We sell to working drummers and music schools, and our range has no general-purpose snare drum. We need one that is played with sticks on a stand, indoors, and travels by van.

1. The drum is the common 14 x 5 in size, with a body 127 mm deep. It takes stock 14 in heads, whose rings measure 354.8 mm inside and 366.4 mm outside.
2. The player tunes each head separately with a standard drum key for a 5 mm square. Tuning screws must interchange with the trade's No. 12-24 spares.
3. Each head must hold a total pull of 2.8 kN. From there it needs at least 5 mm of further tightening travel for heads that stretch.
4. It uses a stock 20-strand wire set, 330 x 70 mm, tied on with 1.5 mm cord through two holes 25 mm apart at each end. The player sets the pull by hand, up to 90 N.
5. One thumb switches the wires on and off while playing, with no more than 25 N. Off, they hang at least 2 mm clear at midspan. The pull setting must survive switching.
6. The top head can be damped by hand, without tools. Off, the damper stands at least 3 mm clear of the head.
7. Mass is at most 3.6 kg. The complete drum goes into our round case, 440 mm across and 170 mm deep inside.
8. Nothing but the wires may buzz or rattle. Fittings must stand up to sweaty hands.
9. It has a pearl look and carries our badge.
10. We plan 10,000 a year at a middle price, so cost matters, but not ahead of sound and feel.

The maker is a drum workshop that also does light metalwork. Dedicated tools are affordable at this volume. Hand fitting of individual parts is not, and final assembly uses hand tools.

**Design reasoning**

**What pulls on what**

Two loads govern the drum. Each head pulls 2.8 kN. The wires pull up to 90 N, and I design for 105 N.

I spread the head's pull over eight rods. That is 350 N each, and I take 400 N because tuning is never even. Six rods would carry 467 N each, and the hoop would span a third more between them. Its sag grows with the fourth power of the span, so it would be about three times as great. Ten rods a side would add two lugs and four rods to a middle-priced drum for little gain.

**A thin wall with stiff ends**

The shell is laminated veneer with a 6.5 mm wall. It needs stiffness mostly at its ends, where the films pull, so I glue a maple ring, 9 x 25 mm, inside each. A plain wall as thick as shell and ring together, 15.5 mm, would add about 750 cm³ of wood. At 0.65 g/cm³ that is 0.49 kg, which takes the 3.2 kg drum over its 3.6 kg limit.

The veneers are glued in a round mould, and the edges are routed. The outside gets a 3 mm round and the inside a 2 mm bevel, leaving a 1.5 mm land for the film. On the snare side two opposite beds, 1.8 mm deep, let the film dip where the cords cross, so that the wires are drawn against it towards their ends. They are shallow ramps that a router can follow.

The pearl look comes from 0.5 mm acetate sheet, die-cut and rolled on hot. It brings the drum to 352.4 mm, inside the head's 354.8 mm ring. The sheet is only 112 mm wide, so its edges end behind the head rings, clear of the films. A 9.5 mm vent lets out the air that a stroke displaces, and its brass grommet also traps the badge. Bare brass would tarnish under sweaty hands, so both are chromed, which costs the badge its brass colour.

**Pulling the heads down**

The hoop's shelf sits on the head's ring. I draw the hoop from 1.52 mm DC01 steel, press in its eight ears, pierce the holes after forming, roll the lip and chrome it. About 36 mm of section, 1,137 mm round, weighs 0.49 kg. At 2.3 mm thick each hoop would gain 0.25 kg, and the drum would reach 3.7 kg. The snare hoop is the same pressing with two 40 mm gates for the cords.

The rods are cold-headed with rolled threads and stand on a 378 mm circle. Sixteen single lugs would each put a steady 400 N on the wall, 12.8 mm out from it. One lug serving a top and a bottom rod lets the two pulls largely cancel inside the casting. With one head off, the lug still tips with 400 x 12.8 N mm. Over 50.8 mm between its screws that is about 100 N, which an M4 screw and a broad washer carry easily.

At 80,000 lugs a year, zinc die casting is the obvious process. It gives the waisted shape, 1.3 mm walls and the pockets that keep the nuts from turning. The nuts are separate steel pieces that can tilt about 2 degrees to follow the rods. A spring behind each keeps it seated when the rod is out, and felt beds the springs so that they do not ring.

**Switching the wires**

The strainer must move the cords far enough to slacken them at the tightest setting. I estimate that wires and cords stretch 9.7 mm at 105 N, so I want more than that.

A plain crank held by friction is the simple answer. For 11.5 mm of travel over 80 degrees it moves 8.2 mm per radian. At 90 N that asks 740 N mm, or 11 N at a thumb 67 mm from the pivot. The brake has to match it, so the thumb fights 22 N before any friction in the slide, and the drum depends on a brake that wears.

I choose a toggle instead: an 11.5 mm crank and a 16 mm link, which lift a slide 11.5 mm. The pull is greatest near dead centre, where the slide hardly moves. The lever stops 10 degrees past centre against a leg of the frame, and the cords' own pull holds it there. A light wave washer at the pivot steadies the lever when the wires are slack.

The cords hang from a carrier that runs on the slide. A knob on an M4 stem moves it 4 mm either way. Switching moves slide, knob and carrier together, so the setting stays. A spring round the stem keeps the thread loaded with the wires off.

Frame, slide and lever are 1.9 mm S355 strip, blanked, bent and chromed. The carrier is cast in zinc because it joins a flat plate to a threaded boss. Nylon shims under three of the rivet heads take up most of the play there. The lever bows round the knob to leave room for fingers, and leans out over the hoop.

At the butt, opposite, a plate held by two screws pinches the other cord.

**Damping from inside**

A damper clipped to the rim is cheaper, but it stands where the sticks go. I put a 50 mm felt pad under the batter head, on a spring-steel arm, 20 x 0.76 mm, screwed to the lower maple ring. A knob outside turns an M5 screw, which draws a nut outward, and the arm swings the pad up.

The arm is bent so that, free, it would lean 9 degrees further inward. Its stiffness at the nut is 3EI/L³ = 3 x 205,000 x 0.73 / 58.5³ = 2.2 N/mm. It therefore presses on the nut with about 20 N as the pad touches, and still with 4 N when fully off. That takes up the thread's play at both ends.

**Bought parts and order of work**

Heads, wire set, cord, shims, wave washers, and standard screws, nuts and washers are bought. The outside screws are ordered chromed, because zinc plating turns white with sweat. The order follows access, since everything held from inside must go on before the heads:

1. Glue rings and wrap to the shell, then set badge and grommet.
2. Load the lugs with nuts, springs and felt, and screw them on from inside.
3. Fit the butt and the riveted strainer.
4. Fit the muffler's knob and screw, then its arm, nut and lock nut.
5. Fit the snare head and hoop, then the batter head and hoop.
6. Lay on the wires, tie the strainer end and pinch the butt end.

**Check against the brief**

1. Size and heads: met. The shell is 127 mm deep, and 352.4 mm over the wrap. The hoop's skirt is 368 mm inside, so it clears the head's 366.4 mm ring.
2. Key and thread: met, with a 5 mm square and No. 12-24 rods.
3. Pull and travel: the travel is met. The pull is to be tested, because I have worked out the lugs and nuts but not the hoop's ears, nor how the zinc creeps under a steady pull. Both have to be worked out before release. Eight rods at 400 N give 3.2 kN. The nut's foot bears on about 21 mm² of zinc, so 19 MPa. The nut's wall beside the thread is only 0.85 mm, but its 17 mm² section sees at most 24 MPa. The hoop can go down 6 mm more; each rod's tip has 10 mm to the rib in the lug. No positive stop ends this travel.
4. Wire set and pull: the set fits, and the setting range is 8 mm. By my stretch estimate that changes the pull by about 87 N, so the cords must be tied slightly taut at the loosest setting to reach 90 N. At 105 N the slide's flange bends at about 90 MPa, against a yield of 355. The carrier's bending still needs its sum, and the cord's grip at the butt is to be tested.
5. Switching: the setting is kept. I estimate 18 N at the thumb at the tightest setting, with friction of 0.2, and 3.5 mm of clearance at midspan. Both are to be tested. Ten degrees past centre is as far as I would go, because every degree makes opening stiffer.
6. Damper: close to the limit, to be tested. The nut backs off 7.2 mm, which turns the arm 0.123 rad and lowers the pad's nearest edge about 3.4 mm. That treats the arm as stiff and turning at its root; it really bends along its length, so the clearance has to be measured.
7. Mass and case: met, at 3.2 kg. The drum is 153 mm high, and about 400 mm across with the lever shut or 415 mm with it open.
8. Rattle and sweat: rattle is to be tested, and sweat is not yet shown. Springs, felt and shims deal with the loose parts I know of, and the hoops, rods, lugs, knobs, butt and strainer plates are chromed. So are the outside screws, the badge and the grommet. The strainer's rivets are nickelled. The plating's thickness has still to be set, and tried against sweat. The stock wire set's end plates stay bare brass and may tarnish, but hands touch them only when the wires are tied on. The carrier's end play could shrink to 0.02 mm at the worst of casting and riveting, so it needs watching, and the sum must be redone with the carrier's plating on.
9. Pearl look and badge: the look is met with the pearl sheet. The badge is in place but blank in the model, and needs the buyer's artwork.
10. Volume and price: the processes suit 10,000 a year, but the drum is not costed. Final assembly takes only hand tools, but the tolerances that would rule out hand fitting are not all set. The lugs are not ready for their die yet: they keep some sharp inside corners, which weaken the casting and wear the die. They must be rounded before the die is cut, with room left for the nuts and springs. A nut's foot has only about 0.2 mm to spare in its pocket. It has to be worked out how far the pocket can grow into the wall, or how far the foot's edges can be eased without losing too much of the 21 mm² it bears on. The model doesn't have these rounds.

design.py (build123d, millimetres) builds the pieces and their assembly, and ends with product, the parts list, where each made piece names the folder of its shop programs. Its other words: bodies: what moves as one, the first standing still; joins: how the copies of a body hold; joints: a tree, each at 0 in the pose drawn; after: joints that move first; holds_by: the pair that keeps a setting, or hand, or load; flexible: thin and springy; stops: copies that meet at the end of a range; loops: pins that close a linkage; couples: gears, screws, belts and cables; followers: pushed along until they touch; springs: their two ends; cables: drawn only; order: each copy with the way it comes from, and how far; show: about six seconds of the product at work; comes_out: pulls right out; flexes: a piece that bends as the hinge; in_place: wound, tied or threaded where it sits; limbs: a latch, tab or flap that bends as part of its piece; yearly: how many are made in a year; spec: the ratings, loads, sizes and flows of such a product. Part 1 of 2:

FILE: design.py
"""Snare drum, 14 x 5 in: ply shell, eight waisted lugs, toggle strainer, internal muffler."""
from math import acos, asin, cos, degrees, hypot, pi, radians, sin, sqrt, tan

from build123d import *


# Round pieces lie about the drum's axis z, batter side up. Fittings stand on the wrap:
# x runs round the drum, y along it toward the batter head, z outward.

# Shell
DRUM_R, DEPTH = 176.2, 127
EDGE = DEPTH / 2
WRAP_T, GLUE, WALL = 0.5, 0.05, 6.5
WRAP_H = 112  # its edges lie behind the heads' rings, clear of the films
SHELL_R = DRUM_R - WRAP_T - GLUE
INNER_R = SHELL_R - WALL
INSIDE = INNER_R - DRUM_R
EDGE_ROUND, EDGE_BEVEL = 3, 2  # bearing edge
BED_DEPTH, BED_FLAT, BED_WIDTH, BED_BLEND = 1.8, 51, 127, 100  # snare beds
RERING_T, RERING_H, RERING_Z, RERING_BEVEL = 9, 25, 36, 5  # reinforcing rings
RERING_R = INNER_R - GLUE  # shell plies and rings are scarfed; drawn as closed hoops
SEAM_AT, SEAM_GAP = 225, 0.3  # the wrap's seam is butted, not lapped
LUG_ANGLES = [22.5 + 45 * i for i in range(8)]
MUFFLER_AT, BUTT_AT, STRAINER_AT = 0, -45, 135
VENT_AT, VENT_HOLE, VENT_BORE = -90, 11.5, 9.5
BADGE_T, BADGE_H, BADGE_TOP, BADGE_FOOT = 0.46, 40, 42, 30

# Heads: stock 14 in, each film locked in its ring by resin; ring 354.8 inside and 366.4 outside
BATTER_T, SNARE_T = 0.25, 0.075
DOT_T, DOT_D = 0.13, 145  # bonded under the film and seen through it; the two plies of the centre are drawn as one
COLLAR_R, COLLAR_BEND, COLLAR_H, COLLAR_DRAFT = 176.9, 4.8, 12.5, 14
RING_R, RING_W, RING_H, RING_CORNER = 177.4, 5.8, 8, 1.2
SHELF = EDGE - 6

# Hoops, from the underside of the shelf
HOOP_T, HOOP_R, HOOP_H, HOOP_BEND = 1.52, 178.2, 19, 1.5
LIP_R = 182.5
SKIRT_R, SKIRT_H, SKIRT_BEND = 184, 8.5, 2
EAR_AT, EAR_R, EAR_BLEND, EAR_H, EAR_ARCH, EAR_HOLE = 181.5, 13.2, 26, 2.5, 50, 6.2
GATE_W, GATE_H = 40, 10.5
GATE_Z = HOOP_T + 0.2 + GATE_H / 2  # cut down to the shelf, so that the cords touch only its rounded shoulder

# Tension rods: No. 12-24 thread, 5 mm square for a standard drum key
ROD_R, ROD_D, ROD_PITCH, ROD_L, ROD_THREAD = 189, 5.49, 1.058, 42, 39
ROD_COLLAR_D, ROD_COLLAR_H, KEY_AF, KEY_D, KEY_ROUND, ROD_HEAD = 8.7, 4.5, 5, 6.4, 2, 13
ROD_WASHER = (5.7, 9.5, 1)
ROD_H = ROD_R - DRUM_R
TAKE_UP = 6  # how far the rods draw a hoop on as its head stretches

# Lugs: plans are (half width at waist, hump and end, half length)
LUG_FOOT, LUG_PEAK, LUG_BEAD = (7, 9.4, 8.8, 31.5), (5, 6.4, 6, 30), (8.2, 10.6, 10, 32.5)
LUG_H, HUMP_Y, HUMP_R, CROWN_R, BEAD_H, BAND_D = 19, 20, 57, 35, 2.2, 2.4
FLUTES, FLUTE_PITCH, FLUTE_R, FLUTE_DEPTH, FLUTE_Y, FLUTE_ARC = 4, 2.6, 1.8, 0.45, 14, 72
LUG_WALL, POST_Y, POCKET_W, POCKET_L, POCKET_H, POST_H = 1.3, 21, 10, 9, 16.6, 7.4
BOSS_Y, BOSS_D, BOSS_L, BOSS_HOLE, BOSS_TAP = 25.4, 7, 5.5, 7.5, 9.5
NUT_D, NUT_L, NUT_HOLE, NUT_SWIVEL = 7.2, 10.5, 7.5, 1.9
NUT_FOOT = (9.5, 7.2, 2)
RIB_Y, RIB_T = 8, 1.6  # each nut has a spring on its own axis, seated on a rib; the rod runs on inside it
SPRING_D, SPRING_WIRE, SPRING_L = 7, 0.5, POST_Y - NUT_FOOT[2] - RIB_Y
PACKING = (9, 2 * (RIB_Y + SPRING_L) - 0.4, 10)  # the springs are bedded in it
BROAD_WASHER, WAVE_WASHER = (4.3, 12, 1.6), (4.3, 9, 0.5)

# Butt, pinch plate and cords
BUTT_T, BUTT_W, BUTT_Y, BUTT_H, BUTT_LEG, BUTT_SCREW, BUTT_END = 1.52, 12, -19, 10.8, 21.5, 28.6, 34
BEND_R = 1.6
PINCH_T, PINCH_L, PINCH_W, PINCH_X = 1.9, 42, 10, 16
CLINCH_HOLE = 4.2  # for M3 clinch nuts
CORD_D, CORD_X, CORD_GAP = 1.5, 12.5, 1.05  # the plate bears on the squeezed cord, not on the butt
KNOT, CORD_TAIL = (4, 0, 7.5), [(-8, 0, 11), (-17, -11, 15.5)]

# Strainer, about its lever's pivot
PIVOT_Y, PLATE_T, PLAY = -3, 1.9, 0.05
LINK_Z, LEVER_Z, FRAME_Z, SLIDE_Z, CARRIER_Z = (3.3 + i * (PLATE_T + PLAY) for i in range(5))
FRAME_TOP, DECK_X, FOOT_Y, FOOT_W, FRAME_LEG, FRAME_SCREW, FRAME_END = 34, 10, -26, 16, 16, 25.5, 31.5
STAY_W = 12  # a third foot holds the top of the frame, on the side away from the lever
FEET = [(FRAME_SCREW, FOOT_Y), (-FRAME_SCREW, FOOT_Y), (-FRAME_SCREW, FRAME_TOP - STAY_W / 2)]
STOP_Y = FOOT_Y + FOOT_W / 2  # the frame's legs stop the lever: one when it is shut, the other when it is open
CRANK, LINK_L, LINK_W, OVER_CENTRE, THROW = 11.5, 16, 10.5, 10, 80
PIVOT_HOLE, TAIL_HOLE, SINK_D = 4.4, 3.1, 4.7
RIVET_HEAD_D, RIVET_HEAD_H, SHOULDER_D, TAIL_D = 8, 1.2, 4.2, 3
WASHER_GAP = 0.6  # under a rivet's head; pivots, slots and sliding faces are greased
SHIM = (4.3, 9, 0.4)  # nylon, thinner than the gap: link and slide run free
BRAKE = (4.3, 8, 0.3, 0.9)  # bore, outside, strip, free height: this light wave spring steadies the lever with 20 N
GUIDE_Y, KEEPER_Y = -15, -2
SLIDE_W, SLIDE_Y, SLIDE_CORNER, FLANGE_END = 17, (-21, 35.5), 5, 25.5
SPACER = (PIVOT_HOLE, LINK_W, PLATE_T)  # between link and frame
STEM_Z, STEM_D, STEM_PITCH, STEM_L, STEM_HOLE, SETTING = 19, 4, 0.7, 35, 4.3, 4  # an M4 screw, fast in the carrier
CARRIER_T, CARRIER_W, CARRIER_Y, CARRIER_BAR, CARRIER_BOSS, CARRIER_TOP = 2.2, 17, -7, (35, 10), (9, 8), 18
PRELOAD_D, PRELOAD_WIRE, PRELOAD_L = 7, 0.8, SLIDE_Y[1] - PLATE_T - CARRIER_TOP  # this spring holds the knob's setting when the wires are slack
LEVER_X, LEVER_W, LEVER_TOP, THUMB_L, THUMB_H, THUMB_CORNERS = 8.5, 8, 73, 12, 12, (6, 1.5)
LEAN_Y, LEAN, BOW_X = 27, 13, (26.5, 39)  # the arm leans out over the hoop, and bows round the fingers on the knob
KNOB = dict(d=14, h=8.5, neck_d=8, neck_h=5, dome=0.4, bore=STEM_D)  # tapped through


def toggle(angle):
    """Crank pin (x, y) and the height of the slide's stud, at a crank angle from dead centre."""
    x, y = CRANK * sin(radians(angle)), CRANK * cos(radians(angle))
    return x, y, y + sqrt(LINK_L**2 - x**2)


CRANK_X, CRANK_Y, STUD_Y = toggle(-OVER_CENTRE)
STROKE = STUD_Y - toggle(THROW - OVER_CENTRE)[2]

# Snare wires: a stock 14 in set
STRANDS, STRAND_D, STRAND_WIRE, STRAND_L, STRAND_PITCH = 20, 2, 0.4, 300, 3.4
END_T, END_L, END_W, END_X, END_HOLE, END_HOLE_X = 0.76, 22, 70, 154, 3, 4
FILM_Z = -EDGE - SNARE_T
END_Z = FILM_Z - STRAND_D - END_T

# Muffler
MUFFLER_Y, DIAL_WASHER = 20, (7.2, 12.5, 1.52)
DIAL = dict(d=18.5, h=4, neck_d=9.3, neck_h=11.5, dome=0.8, bore=5, depth=10.5)
PAD_D, PAD_T, PAD_AT, PAD_HOLE = 50, 6, 112, 6
DISC_D, DISC_T, ARM_T, ARM_W, ARM_BEND = 48, 1.52, 0.76, 20, 3.5
ARM_FOOT, ARM_ROOT, ARM_KNEE, ARM_LEAN, ARM_SCREW = -54, -33, 34, 10, (6, -46)
ARM_Z = sqrt((RERING_R - RERING_T) ** 2 - (ARM_W / 2) ** 2) - DRUM_R - ARM_T / 2
ARM_Y, PAD_Z = EDGE - PAD_T - DISC_T - ARM_T / 2, PAD_AT - DRUM_R
YOKE_T, YOKE_W, YOKE_GAP, YOKE_EAR = 6, 11, 22.4, 2.5
KNOB_FELT, FELT_SQUEEZE, INNER_WASHER = (5.3, 12, 3), 0.9, (5.3, 10, 1)


def arm_z(y):
    """The middle of the muffler arm's leaning leg."""
    return ARM_Z - (y - ARM_ROOT) * tan(radians(ARM_LEAN))


YOKE_Z = arm_z(MUFFLER_Y + YOKE_W / 2) - ARM_T / 2 / cos(radians(ARM_LEAN))
YOKE_PRESS, YOKE_TRAVEL = 2.4, 7.2  # from where the pad touches: on until the nut's ears meet the shell, and off
YOKE_H = sqrt(INNER_R**2 - (YOKE_GAP / 2 + YOKE_EAR - 0.5) ** 2) - DRUM_R - YOKE_Z - YOKE_PRESS
ARM_FREE = 9  # the free arm leans so many degrees further
LOCK_Z = YOKE_Z - YOKE_T - YOKE_TRAVEL  # a lock nut ends the travel
SCREW = dict(d=5, pitch=0.8, length=50, plain=14.5, grip=9, collar=(7, 1.2),  # the knob is pressed on as far as the collar
             groove=(4, INSIDE - DIAL_WASHER[2] - KNOB_FELT[2] + FELT_SQUEEZE - INNER_WASHER[2], 0.75))  # M5, for a DIN 6799 clip
KNOB_CHAMFER, BORE_CHAMFER, NECK_ROUND, KNURL_FIT = 0.6, 0.3, 0.8, 0.08  # the press fit's knurl is rolled on, not drawn
KNURL_PITCH, KNURL_DEPTH, KNURL_ANGLE = 1.6, 0.3, 30

UP = (Align.CENTER, Align.CENTER, Align.MIN)
DOWN = (Align.CENTER, Align.CENTER, Align.MAX)
FLIP = Rot(180, 0, 0)


def station(angle, x=0):
    """A fitting's frame on the wrap; x moves it round to a screw that far aside."""
    return Rot(0, 0, angle + degrees(asin(x / DRUM_R))) * Pos(DRUM_R, 0, 0) * Plane.YZ.location


# Radial holes through wrap and shell: place and diameter
SHELL_HOLES = [
    *[(station(a) * Pos(0, s * BOSS_Y), BOSS_HOLE) for a in LUG_ANGLES for s in (1, -1)],
    *[(station(BUTT_AT, s * BUTT_SCREW) * Pos(0, BUTT_Y), 3.4) for s in (1, -1)],
    *[(station(STRAINER_AT, x) * Pos(0, PIVOT_Y + y), 4.5) for x, y in FEET],
    (station(MUFFLER_AT) * Pos(0, MUFFLER_Y), 5.3),
    (station(VENT_AT), VENT_HOLE),
]
ARM_SCREWS = [station(MUFFLER_AT) * Pos(s * ARM_SCREW[0], ARM_SCREW[1], ARM_Z - ARM_T / 2) * FLIP for s in (1, -1)]
# The arm's pilot holes, in a reinforcing ring's own frame: either ring fits either end
PILOT_D = 2.1
PILOTS = [station(MUFFLER_AT) * Pos(s * ARM_SCREW[0], -ARM_SCREW[1] - RERING_Z, ARM_Z) for s in (1, -1)]


def outline(corners):
    """A face from corners (x, y) or (x, y, radius)."""
    with BuildSketch() as sketch:
        Polygon(*[c[:2] for c in corners])
        for x, y, radius in (c for c in corners if len(c) == 3):
            fillet(sketch.vertices().sort_by_distance((x, y, 0))[0], radius)
    return sketch.sketch


def both_sides(half):
    """Corners on the +x side, followed by their mirror images."""
    return half + [(-c[0], *c[1:]) for c in reversed(half)]


def strip(middle, thickness, radius):
    """The edge view of a bent strip, from its middle line and inside radius."""
    with BuildSketch() as sketch:
        with BuildLine():
            FilletPolyline(*middle, radius=radius + thickness / 2)
        trace(line_width=thickness)
    return sketch.sketch


def turned(corners):
    """A solid of revolution about z from corners (r, z)."""
    with BuildPart() as part:
        with BuildSketch(Plane.XZ):
            add(outline(corners))
        revolve()
    return part.part


def drill_shell():
    for place, d in SHELL_HOLES:
        with Locations(place):
            Cylinder(d / 2, 2 * WALL + 4, mode=Mode.SUBTRACT)


def rims(shell, radius):
    """The edges round both ends of the shell's inner or outer face."""
    return [e for e in shell.edges() if abs((e @ 0.5).Z) > DEPTH / 4 and abs(hypot((e @ 0.5).X, (e @ 0.5).Y) - radius) < 0.01]


def make_shell():
    with BuildPart() as shell:
        Cylinder(SHELL_R, DEPTH)
        Hole(INNER_R)
        with BuildSketch(Plane(station(BUTT_AT))):  # both snare beds
            add(outline(both_sides([(BED_WIDTH, -DEPTH), (BED_WIDTH, -EDGE), (BED_WIDTH / 2, -EDGE, BED_BLEND), (BED_FLAT / 2, BED_DEPTH - EDGE, BED_BLEND)])))
        extrude(amount=-2 * DRUM_R, mode=Mode.SUBTRACT)
        fillet(rims(shell, SHELL_R), EDGE_ROUND)  # round and bevel run on through the beds
        chamfer(rims(shell, INNER_R), EDGE_BEVEL)
        drill_shell()
    return shell.part


def make_reinforcing_ring():
    bore = RERING_R - RERING_T
    with BuildPart() as ring:
        add(turned([(bore, 0), (RERING_R, 0), (RERING_R, RERING_H), (bore + RERING_BEVEL, RERING_H), (bore, RERING_H - RERING_BEVEL)]))
        with Locations(*PILOTS):
            Cylinder(PILOT_D / 2, RERING_T + 2, align=UP, mode=Mode.SUBTRACT)
    return ring.part


def make_wrap():
    with BuildPart() as wrap:
        Cylinder(DRUM_R, WRAP_H)
        Hole(DRUM_R - WRAP_T)
        with Locations(station(SEAM_AT)):
            Box(SEAM_GAP, DEPTH, 4 * WRAP_T, mode=Mode.SUBTRACT)
        drill_shell()
    return wrap.part


def film_form(t):
    """The room under a head's film, grown by t; the playing face is at z = t."""
    flare = tan(radians(COLLAR_DRAFT))
    corner = COLLAR_R + t
    return turned([(0, -COLLAR_H), (corner + COLLAR_H * flare, -COLLAR_H), (corner - t * flare, t, COLLAR_BEND + t), (0, t)])


def make_film(t):  # tension draws the snare film down into the beds; it is drawn flat
    with BuildPart() as film:
        add(film_form(t))
        add(film_form(0), mode=Mode.SUBTRACT)
    return film.part


def make_dot():
    """Flush with the playing face; its step is underneath."""
    with BuildPart() as dot:
        with Locations((0, 0, -DOT_T)):
            Cylinder(DOT_D / 2, DOT_T + BATTER_T, align=UP)
    return dot.part


def make_batter_film():
    with BuildPart() as film:
        add(make_film(BATTER_T))
        Hole(DOT_D / 2)
    return film.part


def make_head_ring(t):
    """The channel and its resin, round the edge of a film t thick."""
    outer = RING_R + RING_W
    with BuildPart() as ring:
        add(turned([(RING_R, 0), (RING_R, -RING_H), (outer, -RING_H), (outer, -RING_CORNER), (outer - RING_CORNER, 0)]))
        with Locations((0, 0, EDGE - SHELF)):
            add(make_film(t), mode=Mode.SUBTRACT)
    return ring.part


def hoop_step(t, depth=SKIRT_H):
    """The room under shelf and ears, grown by t."""
    with BuildPart() as step:
        with BuildSketch(Plane.XY.offset(t)) as plan:
            Circle(SKIRT_R + t)
            with PolarLocations(EAR_AT, len(LUG_ANGLES), LUG_ANGLES[0]):
                Circle(EAR_R + t)
            fillet([v for v in plan.vertices() if abs(v.Y) > 1], EAR_BLEND - t)
        extrude(amount=-depth - t)
        fillet(step.edges().group_by(Axis.Z)[-1], SKIRT_BEND + t)
    return step.part


HOOP_ROOT = [(HOOP_R + HOOP_T / 2 + HOOP_BEND + HOOP_T / 2 + 0.4, HOOP_T / 2), (HOOP_R + HOOP_T / 2, HOOP_T / 2)]
HOOP_LIP = [(HOOP_R + HOOP_T / 2, HOOP_H - HOOP_T / 2), (LIP_R, HOOP_H - HOOP_T / 2)]


def make_hoop(gates=False, lip=HOOP_LIP):
    with BuildPart() as hoop:
        add(hoop_step(HOOP_T))
        add(hoop_step(0), mode=Mode.SUBTRACT)
        Hole(HOOP_ROOT[0][0])
        with BuildSketch(Plane.XZ):  # wall and rolled lip
            add(strip(HOOP_ROOT + lip, HOOP_T, HOOP_BEND))
        revolve()
        with PolarLocations(ROD_R, len(LUG_ANGLES), LUG_ANGLES[0]):
            Hole(EAR_HOLE / 2)
            with Locations((0, 0, -EAR_H - EAR_ARCH)):  # the skirt rises toward each ear
                Cylinder(EAR_ARCH, 30, rotation=(0, 90, 0), mode=Mode.SUBTRACT)
        if gates:
            with BuildSketch(Plane.YZ), Locations((0, GATE_Z)):
                SlotOverall(GATE_W, GATE_H)
            extrude(amount=SKIRT_R, both=True, mode=Mode.SUBTRACT)
    return hoop.part


ROD_COLLAR = [(ROD_COLLAR_D / 2, 0, 0.3), (ROD_COLLAR_D / 2, ROD_COLLAR_H, 1)]


def make_key_square():
    with BuildPart() as square:
        add(turned([(0, ROD_COLLAR_H), (KEY_D / 2, ROD_COLLAR_H), (KEY_D / 2, ROD_HEAD, KEY_ROUND), (0, ROD_HEAD)]))
        Box(KEY_AF, KEY_AF, ROD_HEAD, align=UP, mode=Mode.INTERSECT)
    return square.part


def make_tension_rod():
    with BuildPart() as rod:
        add(turned([(0, -ROD_L), (ROD_D / 2 - 0.7, -ROD_L), (ROD_D / 2, 1 - ROD_L), (ROD_D / 2, 0), *ROD_COLLAR, (0, ROD_COLLAR_H)]))
        add(make_key_square())
    return rod.part


def bow_tie(plan, corner, inset=0):
    """Half a lug in plan, from its waist to one end."""
    waist, hump, end, length = (size - inset for size in plan)
    with BuildSketch() as sketch:
        with BuildLine():
            ThreePointArc((waist, 0), (hump, HUMP_Y), (end, length))
            ThreePointArc((-waist, 0), (-hump, HUMP_Y), (-end, length))
            Line((-end, length), (end, length))
            Line((-waist, 0), (waist, 0))
        make_face()
        fillet(sketch.vertices().group_by(Axis.Y)[-1], corner)
    return sketch.sketch


def lug_half(inset=0):
    """Leaning flanks under a crowned hump."""
    with BuildPart() as half:
        loft([Pos(0, 0, -1) * bow_tie(LUG_FOOT, 2.5, inset), Pos(0, 0, LUG_H + 1) * bow_tie(LUG_PEAK, 2.5, inset)], ruled=True)
        with BuildSketch(Plane.XZ.offset(-HUMP_Y)):
            with Locations((0, LUG_H - CROWN_R)):
                Circle(CROWN_R - inset)
            Rectangle(4 * LUG_FOOT[1], 2 * LUG_H + 2, mode=Mode.INTERSECT)
        revolve(axis=Axis((0, HUMP_Y, LUG_H - HUMP_R), (1, 0, 0)), mode=Mode.INTERSECT)
        fillet([e for e in half.edges() if e.bounding_box().min.Z > LUG_H / 2 and e.center().Y > 1], 0.9 - inset / 3)
    return half.part


def lug_room():
    """The hollow with the springs' ribs, the pockets that keep the nuts from turning, and coring beside the posts."""
    with BuildPart() as room:
        add(lug_half(LUG_WALL))
        with BuildSketch(Plane.YZ):
            Polygon(*both_sides([(LUG_BEAD[3], -2), (LUG_BEAD[3], POST_H), (POST_Y - POCKET_L + 3, POST_H), (POST_Y - POCKET_L + 3, POCKET_H)]))
        extrude(amount=2 * POCKET_W, both=True, mode=Mode.INTERSECT)
        with BuildSketch(Plane.XY.offset(-1)), Locations((0, POST_Y + POCKET_L)):
            Rectangle(BOSS_D + 1.5, 2 * POCKET_L - 0.1)
        extrude(amount=POST_H + 2, taper=-1.5, mode=Mode.SUBTRACT)
        with BuildSketch(Plane.XY.offset(POCKET_H)), Locations((0, POST_Y - POCKET_L / 2)):
            RectangleRounded(POCKET_W, POCKET_L, 0.4)
        extrude(amount=-POCKET_H - 1, taper=-1.5)
        with BuildSketch(Plane.XY.offset(POCKET_H)), Locations((0, RIB_Y - RIB_T / 2)):
            Rectangle(2 * POCKET_W, RIB_T)
        extrude(amount=PACKING[2] - POCKET_H, taper=1.5, mode=Mode.SUBTRACT)
        mirror(about=Plane.XZ)
    return room.part


NUT_SEATS = [Pos(0, s * POST_Y, ROD_H) * Rot(-s * 90, 0, 0) for s in (1, -1)]


def nut_core(length):
    """The hole for a nut widens outward, so that the nut can swivel."""
    return turned([(0, -0.5), (NUT_HOLE / 2, -0.5), (NUT_HOLE / 2 + length * tan(radians(NUT_SWIVEL)), length), (0, length)])

def lug_outside():
    waist_h = LUG_H - HUMP_R + sqrt(HUMP_R**2 - HUMP_Y**2)
    flute_h = LUG_H - (HUMP_Y - FLUTE_Y) ** 2 / (2 * HUMP_R) - FLUTE_DEPTH + FLUTE_R
    with BuildPart() as lug:
        add(lug_half())
        for x in (FLUTE_PITCH * (i - (FLUTES - 1) / 2) for i in range(FLUTES)):  # flutes that leave the ribs
            with BuildSketch(Plane.XZ.offset(-FLUTE_Y)), Locations((x, flute_h - x**2 / (2 * CROWN_R))):
                Circle(FLUTE_R)
            revolve(axis=Axis((0, FLUTE_Y + 7.6, flute_h - FLUTE_ARC), (1, 0, 0)), mode=Mode.SUBTRACT)
        with BuildPart() as bead:
            loft([Pos(0, 0, -1) * bow_tie(LUG_BEAD, 3.5), Pos(0, 0, BEAD_H) * bow_tie(LUG_BEAD, 3.5, 0.08)], ruled=True)
            fillet([e for e in bead.edges().group_by(Axis.Z)[-1] if e.center().Y > 1], 1.2)
        mirror(about=Plane.XZ)
        with BuildLine(Plane.XZ) as band:  # raised band over the waist
            FilletPolyline(*both_sides([(LUG_FOOT[0] - 0.4, -1), (LUG_PEAK[0], waist_h - 0.4)]), radius=2)
        with BuildSketch(Plane(band.line @ 0, z_dir=band.line % 0)):
            Circle(BAND_D / 2)
        sweep(path=band.line)
    return lug.part

def make_lug():
    with BuildPart() as lug:
        add(lug_outside())
        add(lug_room(), mode=Mode.SUBTRACT)
        with Locations((0, 0, -DRUM_R)):  # seat on the wrap
            Cylinder(DRUM_R, DEPTH, rotation=(90, 0, 0), mode=Mode.SUBTRACT)
        with Locations((0, BOSS_Y, -BOSS_L), (0, -BOSS_Y, -BOSS_L)):
            Cone(BOSS_D / 2 - 0.1, BOSS_D / 2, BOSS_L + 0.5, align=UP)
            Cylinder(2, BOSS_TAP, align=UP, mode=Mode.SUBTRACT)  # M4
        with Locations(*NUT_SEATS):
            add(nut_core(NUT_L + 1), mode=Mode.SUBTRACT)
    return lug.part


def make_swivel_nut():
    with BuildPart() as nut:
        with BuildSketch():
            RectangleRounded(*NUT_FOOT[:2], 2)
        extrude(amount=-NUT_FOOT[2])
        Cylinder(NUT_D / 2, NUT_L, align=UP)
        Hole(ROD_D / 2)
    return nut.part


def make_coil(d, wire, length):
    with BuildPart() as coil:
        Cylinder(d / 2, length, align=UP)
        Hole(d / 2 - wire)
    return coil.part


def make_packing():
    with BuildPart() as packing:
        with BuildSketch():
            RectangleRounded(*PACKING[:2], 1)
        extrude(amount=PACKING[2])
    return packing.part


def hat(t, height, leg, screw, end):
    """The middle line of a bridge whose feet lie on the wrap at their screws."""
    lean = asin(screw / DRUM_R)
    foot = [(x, (DRUM_R + t / 2 - x * sin(lean)) / cos(lean) - DRUM_R) for x in (end, leg)]
    return both_sides([*foot, (leg, height - t / 2)])


def foot_holes(feet, d):
    with Locations(*[station(0).inverse() * station(0, x) * Pos(0, y) for x, y in feet]):
        Cylinder(d / 2, 6, mode=Mode.SUBTRACT)


BUTT_LINE = hat(BUTT_T, BUTT_H, BUTT_LEG, BUTT_SCREW, BUTT_END)
FRAME_LINE = hat(PLATE_T, FRAME_Z + PLATE_T, FRAME_LEG, FRAME_SCREW, FRAME_END)


def make_butt():
    with BuildPart() as butt:
        with BuildSketch(Plane.XZ):
            add(strip(BUTT_LINE, BUTT_T, BEND_R))
        extrude(amount=BUTT_W / 2, both=True)
        fillet([e for e in butt.edges() if abs(e.length - BUTT_T) < 0.01 and abs(e.center().X) > BUTT_END - 0.1], 2)
        foot_holes([(BUTT_SCREW, 0), (-BUTT_SCREW, 0)], 3.4)
        with GridLocations(2 * PINCH_X, 0, 2, 1):
            Hole(CLINCH_HOLE / 2)
    return butt.part


def make_pinch_plate():
    with BuildPart() as plate:
        with BuildSketch():
            RectangleRounded(PINCH_L, PINCH_W, 2)
        extrude(amount=PINCH_T)
        with GridLocations(2 * PINCH_X, 0, 2, 1):
            Hole(1.7)
    return plate.part


def rivet_holes(*places):
    """Holes whose countersinks take a rivet's tail flush."""
    with Locations(*places):
        CounterSinkHole(TAIL_HOLE / 2, SINK_D / 2, PLATE_T + 0.1, 90)


FRAME_SLOTS = [(y - STROKE - 0.6, y + 0.6) for y in (STUD_Y, GUIDE_Y)]


def frame_plan(bar, corner=()):
    """The frame's deck, with its cross bar and stay running out to x = bar."""
    low, stay = STOP_Y - FOOT_W, FRAME_TOP - STAY_W
    return [(bar, low, *corner), (bar, STOP_Y, *corner), (DECK_X, STOP_Y, 2), (DECK_X, FRAME_TOP, 6), (-bar, FRAME_TOP, *corner), (-bar, stay, *corner),
            (-DECK_X, stay, 2), (-DECK_X, STOP_Y, 2), (-bar, STOP_Y, *corner), (-bar, low, *corner)]


def make_strainer_frame():
    with BuildPart() as frame:
        with BuildSketch(Plane.XZ.offset(-FOOT_Y)):
            add(strip(FRAME_LINE, PLATE_T, BEND_R))
        extrude(amount=FOOT_W / 2, both=True)
        with BuildSketch(Plane.XZ.offset(-FRAME_TOP)):
            add(strip([(0, FRAME_Z + PLATE_T / 2), *FRAME_LINE[3:]], PLATE_T, BEND_R))
        extrude(amount=STAY_W)
        fillet([e for e in frame.edges() if abs(e.length - PLATE_T) < 0.01 and abs(e.center().X) > FRAME_END - 0.1], 4)
        with BuildSketch(Plane.XY.offset(FRAME_Z)):
            add(outline(frame_plan(DECK_X + 3)))
        extrude(amount=PLATE_T)
        with BuildSketch(Plane.XY.offset(FRAME_Z)):
            for low, high in FRAME_SLOTS:
                with Locations((0, (low + high) / 2)):
                    SlotCenterToCenter(high - low, PIVOT_HOLE, rotation=90)
        extrude(amount=PLATE_T, mode=Mode.SUBTRACT)
        rivet_holes((0, 0, FRAME_Z + PLATE_T))
        foot_holes(FEET, 4.5)
    return frame.part


SLIDE_LINE = [(SLIDE_Y[0], SLIDE_Z + PLATE_T / 2), (SLIDE_Y[1] - PLATE_T / 2, SLIDE_Z + PLATE_T / 2), (SLIDE_Y[1] - PLATE_T / 2, FLANGE_END)]
ON_STEM = Pos(0, 0, STEM_Z) * Rot(-90, 0, 0)
KNOB_SEAT, SPRING_SEAT, STEM_SEAT = (Pos(0, y) * ON_STEM for y in (SLIDE_Y[1], CARRIER_TOP, CARRIER_TOP - CARRIER_BOSS[1]))


def make_slide():
    with BuildPart() as slide:
        with BuildSketch(Plane.YZ):
            add(strip(SLIDE_LINE, PLATE_T, BEND_R))
        extrude(amount=SLIDE_W / 2, both=True)
        fillet(slide.edges().filter_by(Axis.Y).group_by(Axis.Z)[-1] + slide.edges().filter_by(Axis.Z).group_by(Axis.Y)[0], SLIDE_CORNER)
        rivet_holes(*[Pos(0, y, SLIDE_Z + PLATE_T) for y in (STUD_Y, GUIDE_Y)], Pos(0, KEEPER_Y, SLIDE_Z) * FLIP)
        with Locations(KNOB_SEAT):
            Hole(STEM_HOLE / 2, PLATE_T)
    return slide.part


def make_carrier(tapped=True):
    (bar_l, bar_w), (boss_w, boss_l) = CARRIER_BAR, CARRIER_BOSS
    with BuildPart() as carrier:
        with BuildSketch(Plane.XY.offset(CARRIER_Z)):
            add(outline(both_sides([(bar_l / 2, CARRIER_Y - bar_w / 2, 3), (bar_l / 2, CARRIER_Y + bar_w / 2, 3),
                                    (CARRIER_W / 2, CARRIER_Y + bar_w / 2, 3), (CARRIER_W / 2, CARRIER_TOP + 0.5, 3)])))
            with Locations((0, KEEPER_Y)):  # its ends stop the setting
                SlotOverall(2 * SETTING + SHOULDER_D, PIVOT_HOLE, rotation=90, mode=Mode.SUBTRACT)
            with Locations((CORD_X, CARRIER_Y), (-CORD_X, CARRIER_Y)):
                Circle(END_HOLE / 2, mode=Mode.SUBTRACT)
        extrude(amount=CARRIER_T)
        with BuildSketch(Plane.XY.offset(CARRIER_Z + CARRIER_T)), Locations((0, CARRIER_TOP - boss_l / 2)):
            Rectangle(boss_w, boss_l)
        extrude(amount=STEM_Z + boss_w / 2 - CARRIER_Z - CARRIER_T, taper=1)
        fillet(carrier.edges().group_by(Axis.Z)[-1].filter_by(Axis.Y), 4)
        fillet(carrier.faces().filter_by(Axis.Z).sort_by(Axis.Z)[1].inner_wires().sort_by(Axis.Y)[-1].edges(), 0.4)
        with Locations((0, CARRIER_TOP - boss_l / 2, CARRIER_Z)):  # the boss is cored from behind
            add(turned([(0, 0), (2.5, 0), (2.3, 3.4, 0.6), (0, 3.4)]), mode=Mode.SUBTRACT)
        if tapped:
            with Locations(SPRING_SEAT):
                Hole(STEM_D / 2, boss_l)
    return carrier.part


def on_open_stop(x):
    """The point of the lever's edge that lies at x along the stop's face when the lever is thrown."""
    return tuple(Vector(x, STOP_Y).rotate(Axis.Z, THROW))[:2]


# The lever in the flat: from its tail out along the bow to the tip, and back round the crank
LEVER_ARM = [(-FRAME_LEG - 4.5, STOP_Y, 2), (3.5 - FRAME_LEG, STOP_Y, 2), (-3, -7, 5), (6, -7, 7), (*on_open_stop(FRAME_LEG - 7), 6), (*on_open_stop(FRAME_LEG + 4), 6),
             (BOW_X[1], 28, 15), (BOW_X[1], 56, 15), (LEVER_X + LEVER_W + 1.5, 64.5, 6), (LEVER_X + LEVER_W, LEVER_TOP, 2)]
THUMB_X = LEVER_X + BEND_R + PLATE_T
LEVER_BACK = [(THUMB_X, LEVER_TOP - THUMB_L - 3.5, 3), (BOW_X[0], 51, 9), (BOW_X[0], 38, 9), (7, 23.5, 20), (-8.5, 16, 6), (-8.5, 0, 8), (-FRAME_LEG - 4.5, -13, 4)]
THUMB_LINE = [(LEVER_X + PLATE_T / 2, THUMB_H), (LEVER_X + PLATE_T / 2, PLATE_T / 2), (THUMB_X + 1, PLATE_T / 2)]
LEAN_BEND = radians(LEAN) * (BEND_R + 0.38 * PLATE_T)


def make_lever():
    with BuildPart() as flat:
        with BuildSketch():
            add(outline([*LEVER_ARM, (THUMB_X, LEVER_TOP), *LEVER_BACK]))
        extrude(amount=PLATE_T)
        with BuildPart() as thumb:
            with BuildSketch(Plane.XZ.offset(-LEVER_TOP)):
                add(strip(THUMB_LINE, PLATE_T, BEND_R))
            extrude(amount=THUMB_L)
            for end, radius in zip((0, -1), THUMB_CORNERS):
                fillet(thumb.edges().filter_by(Axis.X).group_by(Axis.Z)[-1].sort_by(Axis.Y)[end], radius)
    hub = split(flat.part, Plane.XZ.offset(-LEAN_Y), Keep.TOP)
    arm = Pos(0, -LEAN_BEND) * split(flat.part, Plane.XZ.offset(-LEAN_Y - LEAN_BEND), Keep.BOTTOM)
    bend = Axis((0, LEAN_Y, PLATE_T + BEND_R), (1, 0, 0))
    with BuildPart() as lever:
        add([hub, arm.rotate(bend, LEAN)])
        loft([hub.faces().sort_by(Axis.Y)[-1], arm.faces().sort_by(Axis.Y)[0].rotate(bend, LEAN)])
        Hole(PIVOT_HOLE / 2)
        rivet_holes((CRANK_X, CRANK_Y, PLATE_T))
    return lever.part


def make_link():
    with BuildPart() as link:
        with BuildSketch(), Locations((LINK_L / 2, 0)):
            RectangleRounded(LINK_L + LINK_W, LINK_W, 5)
        extrude(amount=PLATE_T)
        with Locations((0, 0), (LINK_L, 0)):
            Hole(PIVOT_HOLE / 2)
    return link.part


def rivet_profile(layers, tail):
    """A shoulder rivet that so many plates run on; z = 0 at the shoulder."""
    neck = layers * (PLATE_T + PLAY) + WASHER_GAP
    return [*tail, (TAIL_D / 2, 0), (SHOULDER_D / 2, 0), (SHOULDER_D / 2, neck), (RIVET_HEAD_D / 2, neck),
            (RIVET_HEAD_D / 2, neck + RIVET_HEAD_H, 0.7), (0, neck + RIVET_HEAD_H)]


def make_shoulder_rivet(layers):
    with BuildPart() as rivet:
        add(turned(rivet_profile(layers, [(0, -PLATE_T), (SINK_D / 2, -PLATE_T), (TAIL_D / 2, (SINK_D - TAIL_D) / 2 - PLATE_T)])))
    return rivet.part


def make_knob(d, h, neck_d, neck_h, dome, bore, depth=None):
    """A knurled knob, from its shoulder up; without a depth its bore goes through."""
    c, top = KNOB_CHAMFER, neck_h + h
    with BuildPart() as knob:
        with BuildSketch(Plane.XZ):
            with BuildLine():
                Polyline((0, top + dome), (0, 0), (neck_d / 2, 0), (neck_d / 2, neck_h), (d / 2 - c, neck_h), (d / 2, neck_h + c), (d / 2, top - c), (d / 2 - c, top))
                TangentArc((0, top + dome), (d / 2 - c, top), tangent=(1, 0))
            make_face()
            fillet(vertices().sort_by_distance((neck_d / 2, neck_h, 0))[0], NECK_ROUND)
        revolve()
        for hand in (1, -1):  # diamond knurl
            with Locations((0, 0, neck_h + h / 2)), PolarLocations(d / 2, round(pi * d / KNURL_PITCH)), Locations(Rot(hand * KNURL_ANGLE, 0, 0)):
                Box(KNURL_DEPTH * sqrt(2), KNURL_DEPTH * sqrt(2), 1.2 * h, rotation=(0, 0, 45), mode=Mode.SUBTRACT)
        end = depth or top + dome
        add(turned([(0, 0), (bore / 2 + BORE_CHAMFER, 0), (bore / 2, BORE_CHAMFER), (bore / 2, end), (0, end + 0.3 * bore)]), mode=Mode.SUBTRACT)
    return knob.part


def screw_top(d, grip, collar, **_):
    """The muffler screw's collar, and above z = 0 its knurled end."""
    seat, (collar_d, collar_h) = (d + KNURL_FIT) / 2, collar
    return [(d / 2, -collar_h), (collar_d / 2, -collar_h), (collar_d / 2, 0), (seat, 0), (seat, grip, 0.3), (0, grip)]


def make_muffler_screw():
    d, length, (groove_d, groove_z, groove_w) = SCREW["d"], SCREW["length"], SCREW["groove"]
    with BuildPart() as screw:
        add(turned([(0, -length), (d / 2 - 0.5, -length), (d / 2, SCREW["pitch"] - length), *screw_top(**SCREW)]))
        with Locations((0, 0, groove_z - groove_w)):
            add(make_washer(groove_d, 2 * d, groove_w), mode=Mode.SUBTRACT)
    return screw.part


ARM_LINE = [(ARM_FOOT, ARM_Z), (ARM_ROOT, ARM_Z), (ARM_KNEE, arm_z(ARM_KNEE)), (ARM_Y, arm_z(ARM_KNEE) - ARM_Y + ARM_KNEE), (ARM_Y, PAD_Z - 8)]
ARM_SLOT = (MUFFLER_Y + 1, 10, 5.6)


def make_muffler_arm():
    with BuildPart() as arm:
        with BuildSketch(Plane.YZ):
            add(strip(ARM_LINE, ARM_T, ARM_BEND))
        extrude(amount=ARM_W / 2, both=True)
        fillet(arm.edges().filter_by(Axis.Z).group_by(Axis.Y)[0] + arm.edges().filter_by(Axis.Y).group_by(Axis.Z)[0], 3)
        with Locations(*[(s * ARM_SCREW[0], ARM_SCREW[1]) for s in (1, -1)]):
            Hole(1.6)
        with BuildSketch(Plane.XY.move(Pos(0, ARM_SLOT[0], arm_z(ARM_SLOT[0])) * Rot(-ARM_LEAN, 0, 0))):
            SlotOverall(*ARM_SLOT[1:], rotation=90)
        extrude(amount=ARM_T, both=True, mode=Mode.SUBTRACT)
        with Locations(Pos(0, ARM_Y, PAD_Z) * Rot(90, 0, 0)):
            Cylinder(1.55, 2 * ARM_T, mode=Mode.SUBTRACT)
    return arm.part


def make_muffler_nut(tapped=True):
    """Its ears straddle the arm, so that it cannot turn."""
    inner, outer = YOKE_GAP / 2, YOKE_GAP / 2 + YOKE_EAR
    with BuildPart() as nut:
        with BuildSketch(Plane.XZ):
            add(outline(both_sides([(outer, -YOKE_T, 4), (outer, YOKE_H, 0.5), (inner, YOKE_H, 0.5), (inner, 0, 1)])))
        extrude(amount=YOKE_W / 2, both=True)
        if tapped:
            Hole(SCREW["d"] / 2)
    return nut.part


def make_washer(bore, d, t):
    with BuildPart() as washer:
        Cylinder(d / 2, t, align=UP)
        Hole(bore / 2)
    return washer.part


def make_end_plate():
    with BuildPart() as plate:
        with BuildSketch():
            RectangleRounded(END_L, END_W, 3)
        extrude(amount=END_T)
        with Locations((END_HOLE_X, CORD_X), (END_HOLE_X, -CORD_X)):
            Hole(END_HOLE / 2)
    return plate.part


BADGE_OUTLINE = both_sides([(BADGE_FOOT / 2, -BADGE_H / 2, 2), (BADGE_TOP / 2, BADGE_H / 2, 2)])


def make_badge():
    with BuildPart() as badge:
        with Locations(Pos(0, 0, -DRUM_R) * Rot(90, 0, 0)):
            Cylinder(DRUM_R + BADGE_T, BADGE_H)
            Hole(DRUM_R)
        with BuildSketch():
            add(outline(BADGE_OUTLINE))
        extrude(amount=WALL, both=True, mode=Mode.INTERSECT)
        Hole(VENT_HOLE / 2)
    return badge.part


GROMMET_D, GROMMET_RIM, GROMMET_RIM_H, GROMMET_FLARE, GROMMET_GRIP = 11.11, 15.5, 1.5, 14, BADGE_T - INSIDE + 0.15
GROMMET_HEAD = [(GROMMET_D / 2, 0), (GROMMET_RIM / 2, 0), (GROMMET_RIM / 2, GROMMET_RIM_H, 1), (VENT_BORE / 2, GROMMET_RIM_H)]


def make_grommet():
    t = (GROMMET_D - VENT_BORE) / 2
    with BuildPart() as grommet:
        add(turned([(VENT_BORE / 2, -GROMMET_GRIP - t, t), (GROMMET_FLARE / 2, -GROMMET_GRIP - t), (GROMMET_FLARE / 2, -GROMMET_GRIP),
                    (GROMMET_D / 2, -GROMMET_GRIP), *GROMMET_HEAD]))
    return grommet.part


def cord_run(side, y, z):
    """One leg of a cord: through the end plate, out of the gate, round the hoop, and under a pinch plate at y, z."""
    x, z, hole = side * CORD_X, z + CORD_GAP / 2, END_X + END_HOLE_X - DRUM_R
    on_film, skirt = FILM_Z - CORD_D / 2 - 0.05, SKIRT_R + HOOP_T + 0.5 - DRUM_R
    return [(x, END_Z - CORD_D / 2, hole), (x, on_film, hole), (x, on_film, -1.5), (x, -SHELF - 0.8, skirt), (x, y - PINCH_W, z), (x, y + PINCH_W / 2 + 1, z)]


def twine(path):
    with BuildSketch(Plane(path @ 0, z_dir=path % 0)) as section:
        Circle(CORD_D / 2)
    return sweep(section.sketch, path, mode=Mode.PRIVATE)


def knot():
    with BuildPart() as lump:
        Cylinder(1.6 * CORD_D, 3 * CORD_D)
        fillet(lump.edges().filter_by(GeomType.CIRCLE), CORD_D)
    return lump.part


def make_butt_cord():
    """Both legs, the knot that they meet in, and its tail."""
    left, right = (cord_run(side, BUTT_Y, BUTT_H) for side in (-1, 1))
    with BuildPart() as cord:
        with Locations(KNOT):
            add(knot(), rotation=(0, 90, 0))
        with BuildLine(mode=Mode.PRIVATE) as run:
            FilletPolyline(*left[::-1], *right, radius=1)
        add(twine(run.line))
        for side, leg in ((-1, left), (1, right)):
            with BuildLine(mode=Mode.PRIVATE) as bight:
                TangentArc(leg[-1], Vector(KNOT) + (side, 0, 0), tangent=(0, 1, 0))
            add(twine(bight.line))
        with BuildLine(mode=Mode.PRIVATE) as tail:
            ThreePointArc(Vector(KNOT) + (0, 0, 1), *CORD_TAIL)
        add(twine(tail.line))
    return cord.part


def make_cord_end():
    """An end of the strainer's cord comes up behind the carrier's bar and is knotted in front; its free run is among the cables."""
    back, front = -CORD_D / 2, CARRIER_T + 1.5 * CORD_D
    with BuildPart() as cord:
        with BuildLine(mode=Mode.PRIVATE) as end:
            FilletPolyline((0, -CARRIER_BAR[1] / 2, back), (0, 0, back), (0, 0, front), radius=1)
        add(twine(end.line))
        with Locations((0, 0, front)):
            add(knot())
    return cord.part


# Bought parts
def make_pan_screw(d, length, head_d, head_h):
    with BuildPart() as screw:
        add(turned([(0, -length), (0.4 * d, -length), (d / 2, 0.12 * d - length), (d / 2, 0), (head_d / 2, 0), (head_d / 2, head_h, 0.55 * head_h), (0, head_h)]))
        with Locations((0, 0, head_h)):
            Box(0.55 * head_d, 0.2 * d, head_h, mode=Mode.SUBTRACT)
            Box(0.2 * d, 0.55 * head_d, head_h, mode=Mode.SUBTRACT)
    return screw.part


def make_lock_nut(d, flats, hexagon, h):
    with BuildPart() as nut:
        with BuildSketch():
            RegularPolygon(flats / 2, 6, major_radius=False)
        extrude(amount=hexagon)
        with Locations((0, 0, hexagon)):
            Cone(0.47 * flats, 0.4 * flats, h - hexagon, align=UP)
        Hole(d / 2)
    return nut.part


def make_clinch_nut():
    with BuildPart() as nut:
        Cylinder(6.3 / 2, 1.5, align=UP)
        Cylinder(CLINCH_HOLE / 2, 0.9, align=DOWN)
        Hole(1.5)
    return nut.part


def make_solid_rivet(d, grip):
    with BuildPart() as rivet:
        with BuildSketch(Plane.XZ):
            with BuildLine():
                Polyline((0.875 * d, 0), (d / 2, 0), (d / 2, -grip), (0.875 * d, -grip))
                TangentArc((0, 0.6 * d), (0.875 * d, 0), tangent=(1, 0))
                TangentArc((0, -grip - 0.6 * d), (0.875 * d, -grip), tangent=(1, 0))
                Line((0, 0.6 * d), (0, -grip - 0.6 * d))
            make_face()
        revolve()
    return rivet.part

def make_wave_spring(bore, d, t, free):
    """Two waves at their free height, about z = 0: a saddle, like the throat of a ring."""
    bow = (d / 2) ** 2 / (free - t)
    with BuildPart() as washer:
        with BuildSketch(Plane.XZ):
            with Locations((0, -bow)):
                Circle(bow + t / 2)
                Circle(bow - t / 2, mode=Mode.SUBTRACT)
            Rectangle(2 * d, d, mode=Mode.INTERSECT)
        revolve(axis=Axis((0, 0, bow), (1, 0, 0)))
        Cylinder(d / 2, d, mode=Mode.INTERSECT)
        Hole(bore / 2)
    return washer.part


def make_clip(groove, d, t):
    with BuildPart() as clip:
        add(make_washer(groove, d, t))
        with Locations((d / 2, 0)):
            Box(d, 0.85 * groove, 2 * t, mode=Mode.SUBTRACT)
    return clip.part


ROLL = degrees(acos((SKIRT_R - EAR_R) / EAR_AT)) - LUG_ANGLES[0]
POSE = Pos(0, 0, SKIRT_R + HOOP_T) * Rot(90, 0, 0) * Rot(0, 0, ROLL)
SIDES = [POSE, POSE * FLIP]
LUGS = [POSE * station(a) for a in LUG_ANGLES]
RODS = [side * Rot(0, 0, a) * Pos(ROD_R, 0, SHELF + HOOP_T) for side in SIDES for a in LUG_ANGLES]
BOSSES = [lug * Pos(0, s * BOSS_Y) for lug in LUGS for s in (1, -1)]
BUTT, CORD_SIDE, MUFFLER, VENT = (POSE * station(a) for a in (BUTT_AT, STRAINER_AT, MUFFLER_AT, VENT_AT))
STRAINER = CORD_SIDE * Pos(0, PIVOT_Y)

LUG_SPRINGS = [lug * seat * Pos(0, 0, RIB_Y - POST_Y) for lug in LUGS for seat in NUT_SEATS]
BUTT_FEET = [POSE * station(BUTT_AT, s * BUTT_SCREW) * Pos(0, BUTT_Y) for s in (1, -1)]
FRAME_FEET = [POSE * station(STRAINER_AT, x) * Pos(0, PIVOT_Y + y) for x, y in FEET]
PINCHES = [BUTT * Pos(s * PINCH_X, BUTT_Y, BUTT_H) for s in (1, -1)]
DIAL_AT = MUFFLER * Pos(0, MUFFLER_Y, DIAL_WASHER[2])
PINS = [(0, 0, LEVER_Z), (CRANK_X, CRANK_Y, LINK_Z), (0, GUIDE_Y, FRAME_Z), (0, STUD_Y, LINK_Z)]  # pivot, crank, guide and stud, where their washers bear
SNARES = POSE * Rot(0, 0, BUTT_AT)
UNDER = Pos(0, 0, INSIDE - 0.1) * FLIP  # on the shell's inner face
PAD = MUFFLER * Pos(0, EDGE - PAD_T, PAD_Z) * Rot(-90, 0, 0)

if __name__ == "__main__":
    rering, rod, lug, nut, packing = make_reinforcing_ring(), make_tension_rod(), make_lug(), make_swivel_nut(), make_packing()
    spring, strand = make_coil(SPRING_D, SPRING_WIRE, SPRING_L), make_coil(STRAND_D, STRAND_WIRE, STRAND_L)
    end_plate, rivet, cord_end, shim = make_end_plate(), make_shoulder_rivet(1), make_cord_end(), make_washer(*SHIM)
    rod_washer, broad_washer, wave_washer, small_washer = (make_washer(*size) for size in (ROD_WASHER, BROAD_WASHER, WAVE_WASHER, (3.2, 9, 0.8)))
    lug_screw, frame_screw = make_pan_screw(4, 12, 8, 3.1), make_pan_screw(4, 18, 8, 3.1)
    butt_screw, pinch_screw, arm_screw = make_pan_screw(3, 14, 5.6, 2.4), make_pan_screw(3, 6, 5.6, 2.4), make_pan_screw(2.9, 9.5, 5.5, 2.4)
    butt_nut, frame_nut, clinch_nut = make_lock_nut(3, 5.5, 2.4, 4), make_lock_nut(4, 7, 3.2, 5), make_clinch_nut()
    assembly = Compound(children=[
        POSE * make_shell(),  # Shell-1
        *[side * Pos(0, 0, RERING_Z) * rering for side in SIDES],  # Reinforcing ring
        POSE * make_wrap(),  # Wrap-1
        VENT * make_badge(),  # Badge-1
        VENT * Pos(0, 0, BADGE_T) * make_grommet(),  # Vent grommet-1
        POSE * Pos(0, 0, EDGE) * make_batter_film(),  # Batter film-1
        POSE * Pos(0, 0, EDGE) * make_dot(),  # Dot-1
        POSE * FLIP * Pos(0, 0, EDGE) * make_film(SNARE_T),  # Snare film-1
        POSE * FLIP * Pos(0, 0, SHELF) * make_head_ring(SNARE_T),  # Snare head ring-1
        POSE * Pos(0, 0, SHELF) * make_head_ring(BATTER_T),  # Head ring-1
        POSE * Pos(0, 0, SHELF) * make_hoop(),  # Batter hoop-1
        SNARES * FLIP * Pos(0, 0, SHELF) * make_hoop(gates=True),  # Snare hoop-1
        *[place * rod_washer for place in RODS],  # Rod washer
        *[place * Pos(0, 0, ROD_WASHER[2]) * rod for place in RODS],  # Tension rod
        *[place * lug for place in LUGS],  # Lug
        *[place * seat * nut for place in LUGS for seat in NUT_SEATS],  # Swivel nut
        *[place * spring for place in LUG_SPRINGS],  # Lug spring
        *[place * packing for place in LUGS],  # Lug packing
        *[place * UNDER * broad_washer for place in BOSSES + FRAME_FEET],  # Broad washer
        *[place * UNDER * Pos(0, 0, BROAD_WASHER[2]) * wave_washer for place in BOSSES],  # Wave washer
        *[place * UNDER * Pos(0, 0, BROAD_WASHER[2] + WAVE_WASHER[2]) * lug_screw for place in BOSSES],  # Lug screw
        BUTT * Pos(0, BUTT_Y) * make_butt(),  # Butt-1
        *[place * Pos(0, 0, BUTT_T) * butt_screw for place in BUTT_FEET],  # Butt screw
        *[place * Pos(0, 0, 0.04) * UNDER * small_washer for place in BUTT_FEET],  # Butt washer
        *[place * Pos(0, 0, 0.04) * UNDER * Pos(0, 0, 0.8) * butt_nut for place in BUTT_FEET],  # Butt nut
        *[place * Pos(0, 0, -BUTT_T) * FLIP * clinch_nut for place in PINCHES],  # Clinch nut
        BUTT * Pos(0, BUTT_Y, BUTT_H + CORD_GAP) * make_pinch_plate(),  # Pinch plate-1
        *[place * Pos(0, 0, CORD_GAP + PINCH_T) * pinch_screw for place in PINCHES],  # Pinch screw
        STRAINER * make_strainer_frame(),  # Strainer frame-1
        *[place * Pos(0, 0, PLATE_T) * frame_screw for place in FRAME_FEET],  # Frame screw
        *[place * UNDER * Pos(0, 0, BROAD_WASHER[2]) * frame_nut for place in FRAME_FEET],  # Frame nut
        STRAINER * make_slide(),  # Slide-1
        STRAINER * make_carrier(),  # Carrier-1
        STRAINER * Pos(0, 0, LEVER_Z) * make_lever(),  # Lever-1
        STRAINER * Pos(CRANK_X, CRANK_Y, LINK_Z) * Rot(0, 0, degrees(acos(-CRANK_X / LINK_L))) * make_link(),  # Link-1
        *[STRAINER * Pos(x, y, z + PLATE_T + PLAY) * FLIP * rivet for x, y, z in PINS[:3]],  # Shoulder rivet
        STRAINER * Pos(0, KEEPER_Y, SLIDE_Z + PLATE_T) * rivet,  # Shoulder rivet-4
        STRAINER * Pos(0, STUD_Y, LEVER_Z) * make_washer(*SPACER),  # Stud spacer-1
        STRAINER * Pos(0, STUD_Y, SLIDE_Z) * FLIP * make_shoulder_rivet(3),  # Slide stud-1
        STRAINER * Pos(PINS[0]) * FLIP * Pos(0, 0, WASHER_GAP / 2) * make_wave_spring(*BRAKE),  # Brake washer-1
        *[STRAINER * Pos(pin) * FLIP * shim for pin in PINS[1:]],  # Nylon shim
        STRAINER * KNOB_SEAT * make_knob(**KNOB),  # Strainer knob-1
        STRAINER * STEM_SEAT * FLIP * make_pan_screw(STEM_D, STEM_L, 8, 3.1),  # Strainer stem-1
        STRAINER * SPRING_SEAT * make_coil(PRELOAD_D, PRELOAD_WIRE, PRELOAD_L),  # Strainer spring-1
        *[SNARES * Pos(-STRAND_L / 2, STRAND_PITCH * (i - (STRANDS - 1) / 2), FILM_Z - STRAND_D / 2) * Rot(0, 90, 0) * strand for i in range(STRANDS)],  # Snare strand
        *[SNARES * Rot(0, 0, a) * Pos(END_X, 0, END_Z) * end_plate for a in (0, 180)],  # End plate
        BUTT * make_butt_cord(),  # Butt cord-1
        *[STRAINER * Pos(s * CORD_X, CARRIER_Y, CARRIER_Z) * cord_end for s in (1, -1)],  # Strainer cord
        MUFFLER * Pos(0, MUFFLER_Y) * make_washer(*DIAL_WASHER),  # Knob washer-1
        DIAL_AT * make_knob(**DIAL),  # Muffler knob-1
        DIAL_AT * make_muffler_screw(),  # Muffler screw-1
        DIAL_AT * Pos(0, 0, SCREW["groove"][1] + INNER_WASHER[2]) * make_washer(*KNOB_FELT),  # Felt washer-1
        DIAL_AT * Pos(0, 0, SCREW["groove"][1]) * make_washer(*INNER_WASHER),  # Muffler washer-1
        DIAL_AT * Pos(0, 0, SCREW["groove"][1] - 0.72) * make_clip(4, 9, 0.7),  # Muffler clip-1
        MUFFLER * Pos(0, MUFFLER_Y, YOKE_Z) * make_muffler_nut(),  # Muffler nut-1
        MUFFLER * Pos(0, MUFFLER_Y, LOCK_Z) * FLIP * make_lock_nut(5, 8, 4.7, 6.2),  # Lock nut-1
        MUFFLER * make_muffler_arm(),  # Muffler arm-1
        *[POSE * place * arm_screw for place in ARM_SCREWS],  # Arm screw
        PAD * Pos(0, 0, -DISC_T) * make_washer(3.1, DISC_D, DISC_T),  # Pad disc-1
        PAD * make_solid_rivet(3, DISC_T + ARM_T),  # Pad rivet-1
        PAD * make_washer(PAD_HOLE, PAD_D, PAD_T),  # Felt pad-1
    ])


def at(place, *point):
    return list((place * Pos(*point)).position)


def way(place, *direction):
    return list((place * Pos(*direction)).position - place.position)


def copies(name, numbers):
    return [f"{name}-{n}" for n in numbers]


def put(names, place, direction, travel):
    return {"put": names.split(", ") if isinstance(names, str) else names, "from": way(place, *direction), "travel": travel}


def made(name, material, finish, **more):
    return {name: {"folder": name.lower().replace(" ", "_"), "material": material, "finish": finish, **more}}


def thread(male, d, pitch, start, end):
    return {"male": male, "d": d, "pitch": pitch, "from": start, "to": end}


OUT, IN, ABOVE, BELOW = (0, 0, 1), (0, 0, -1), (0, 1, 0), (0, -1, 0)
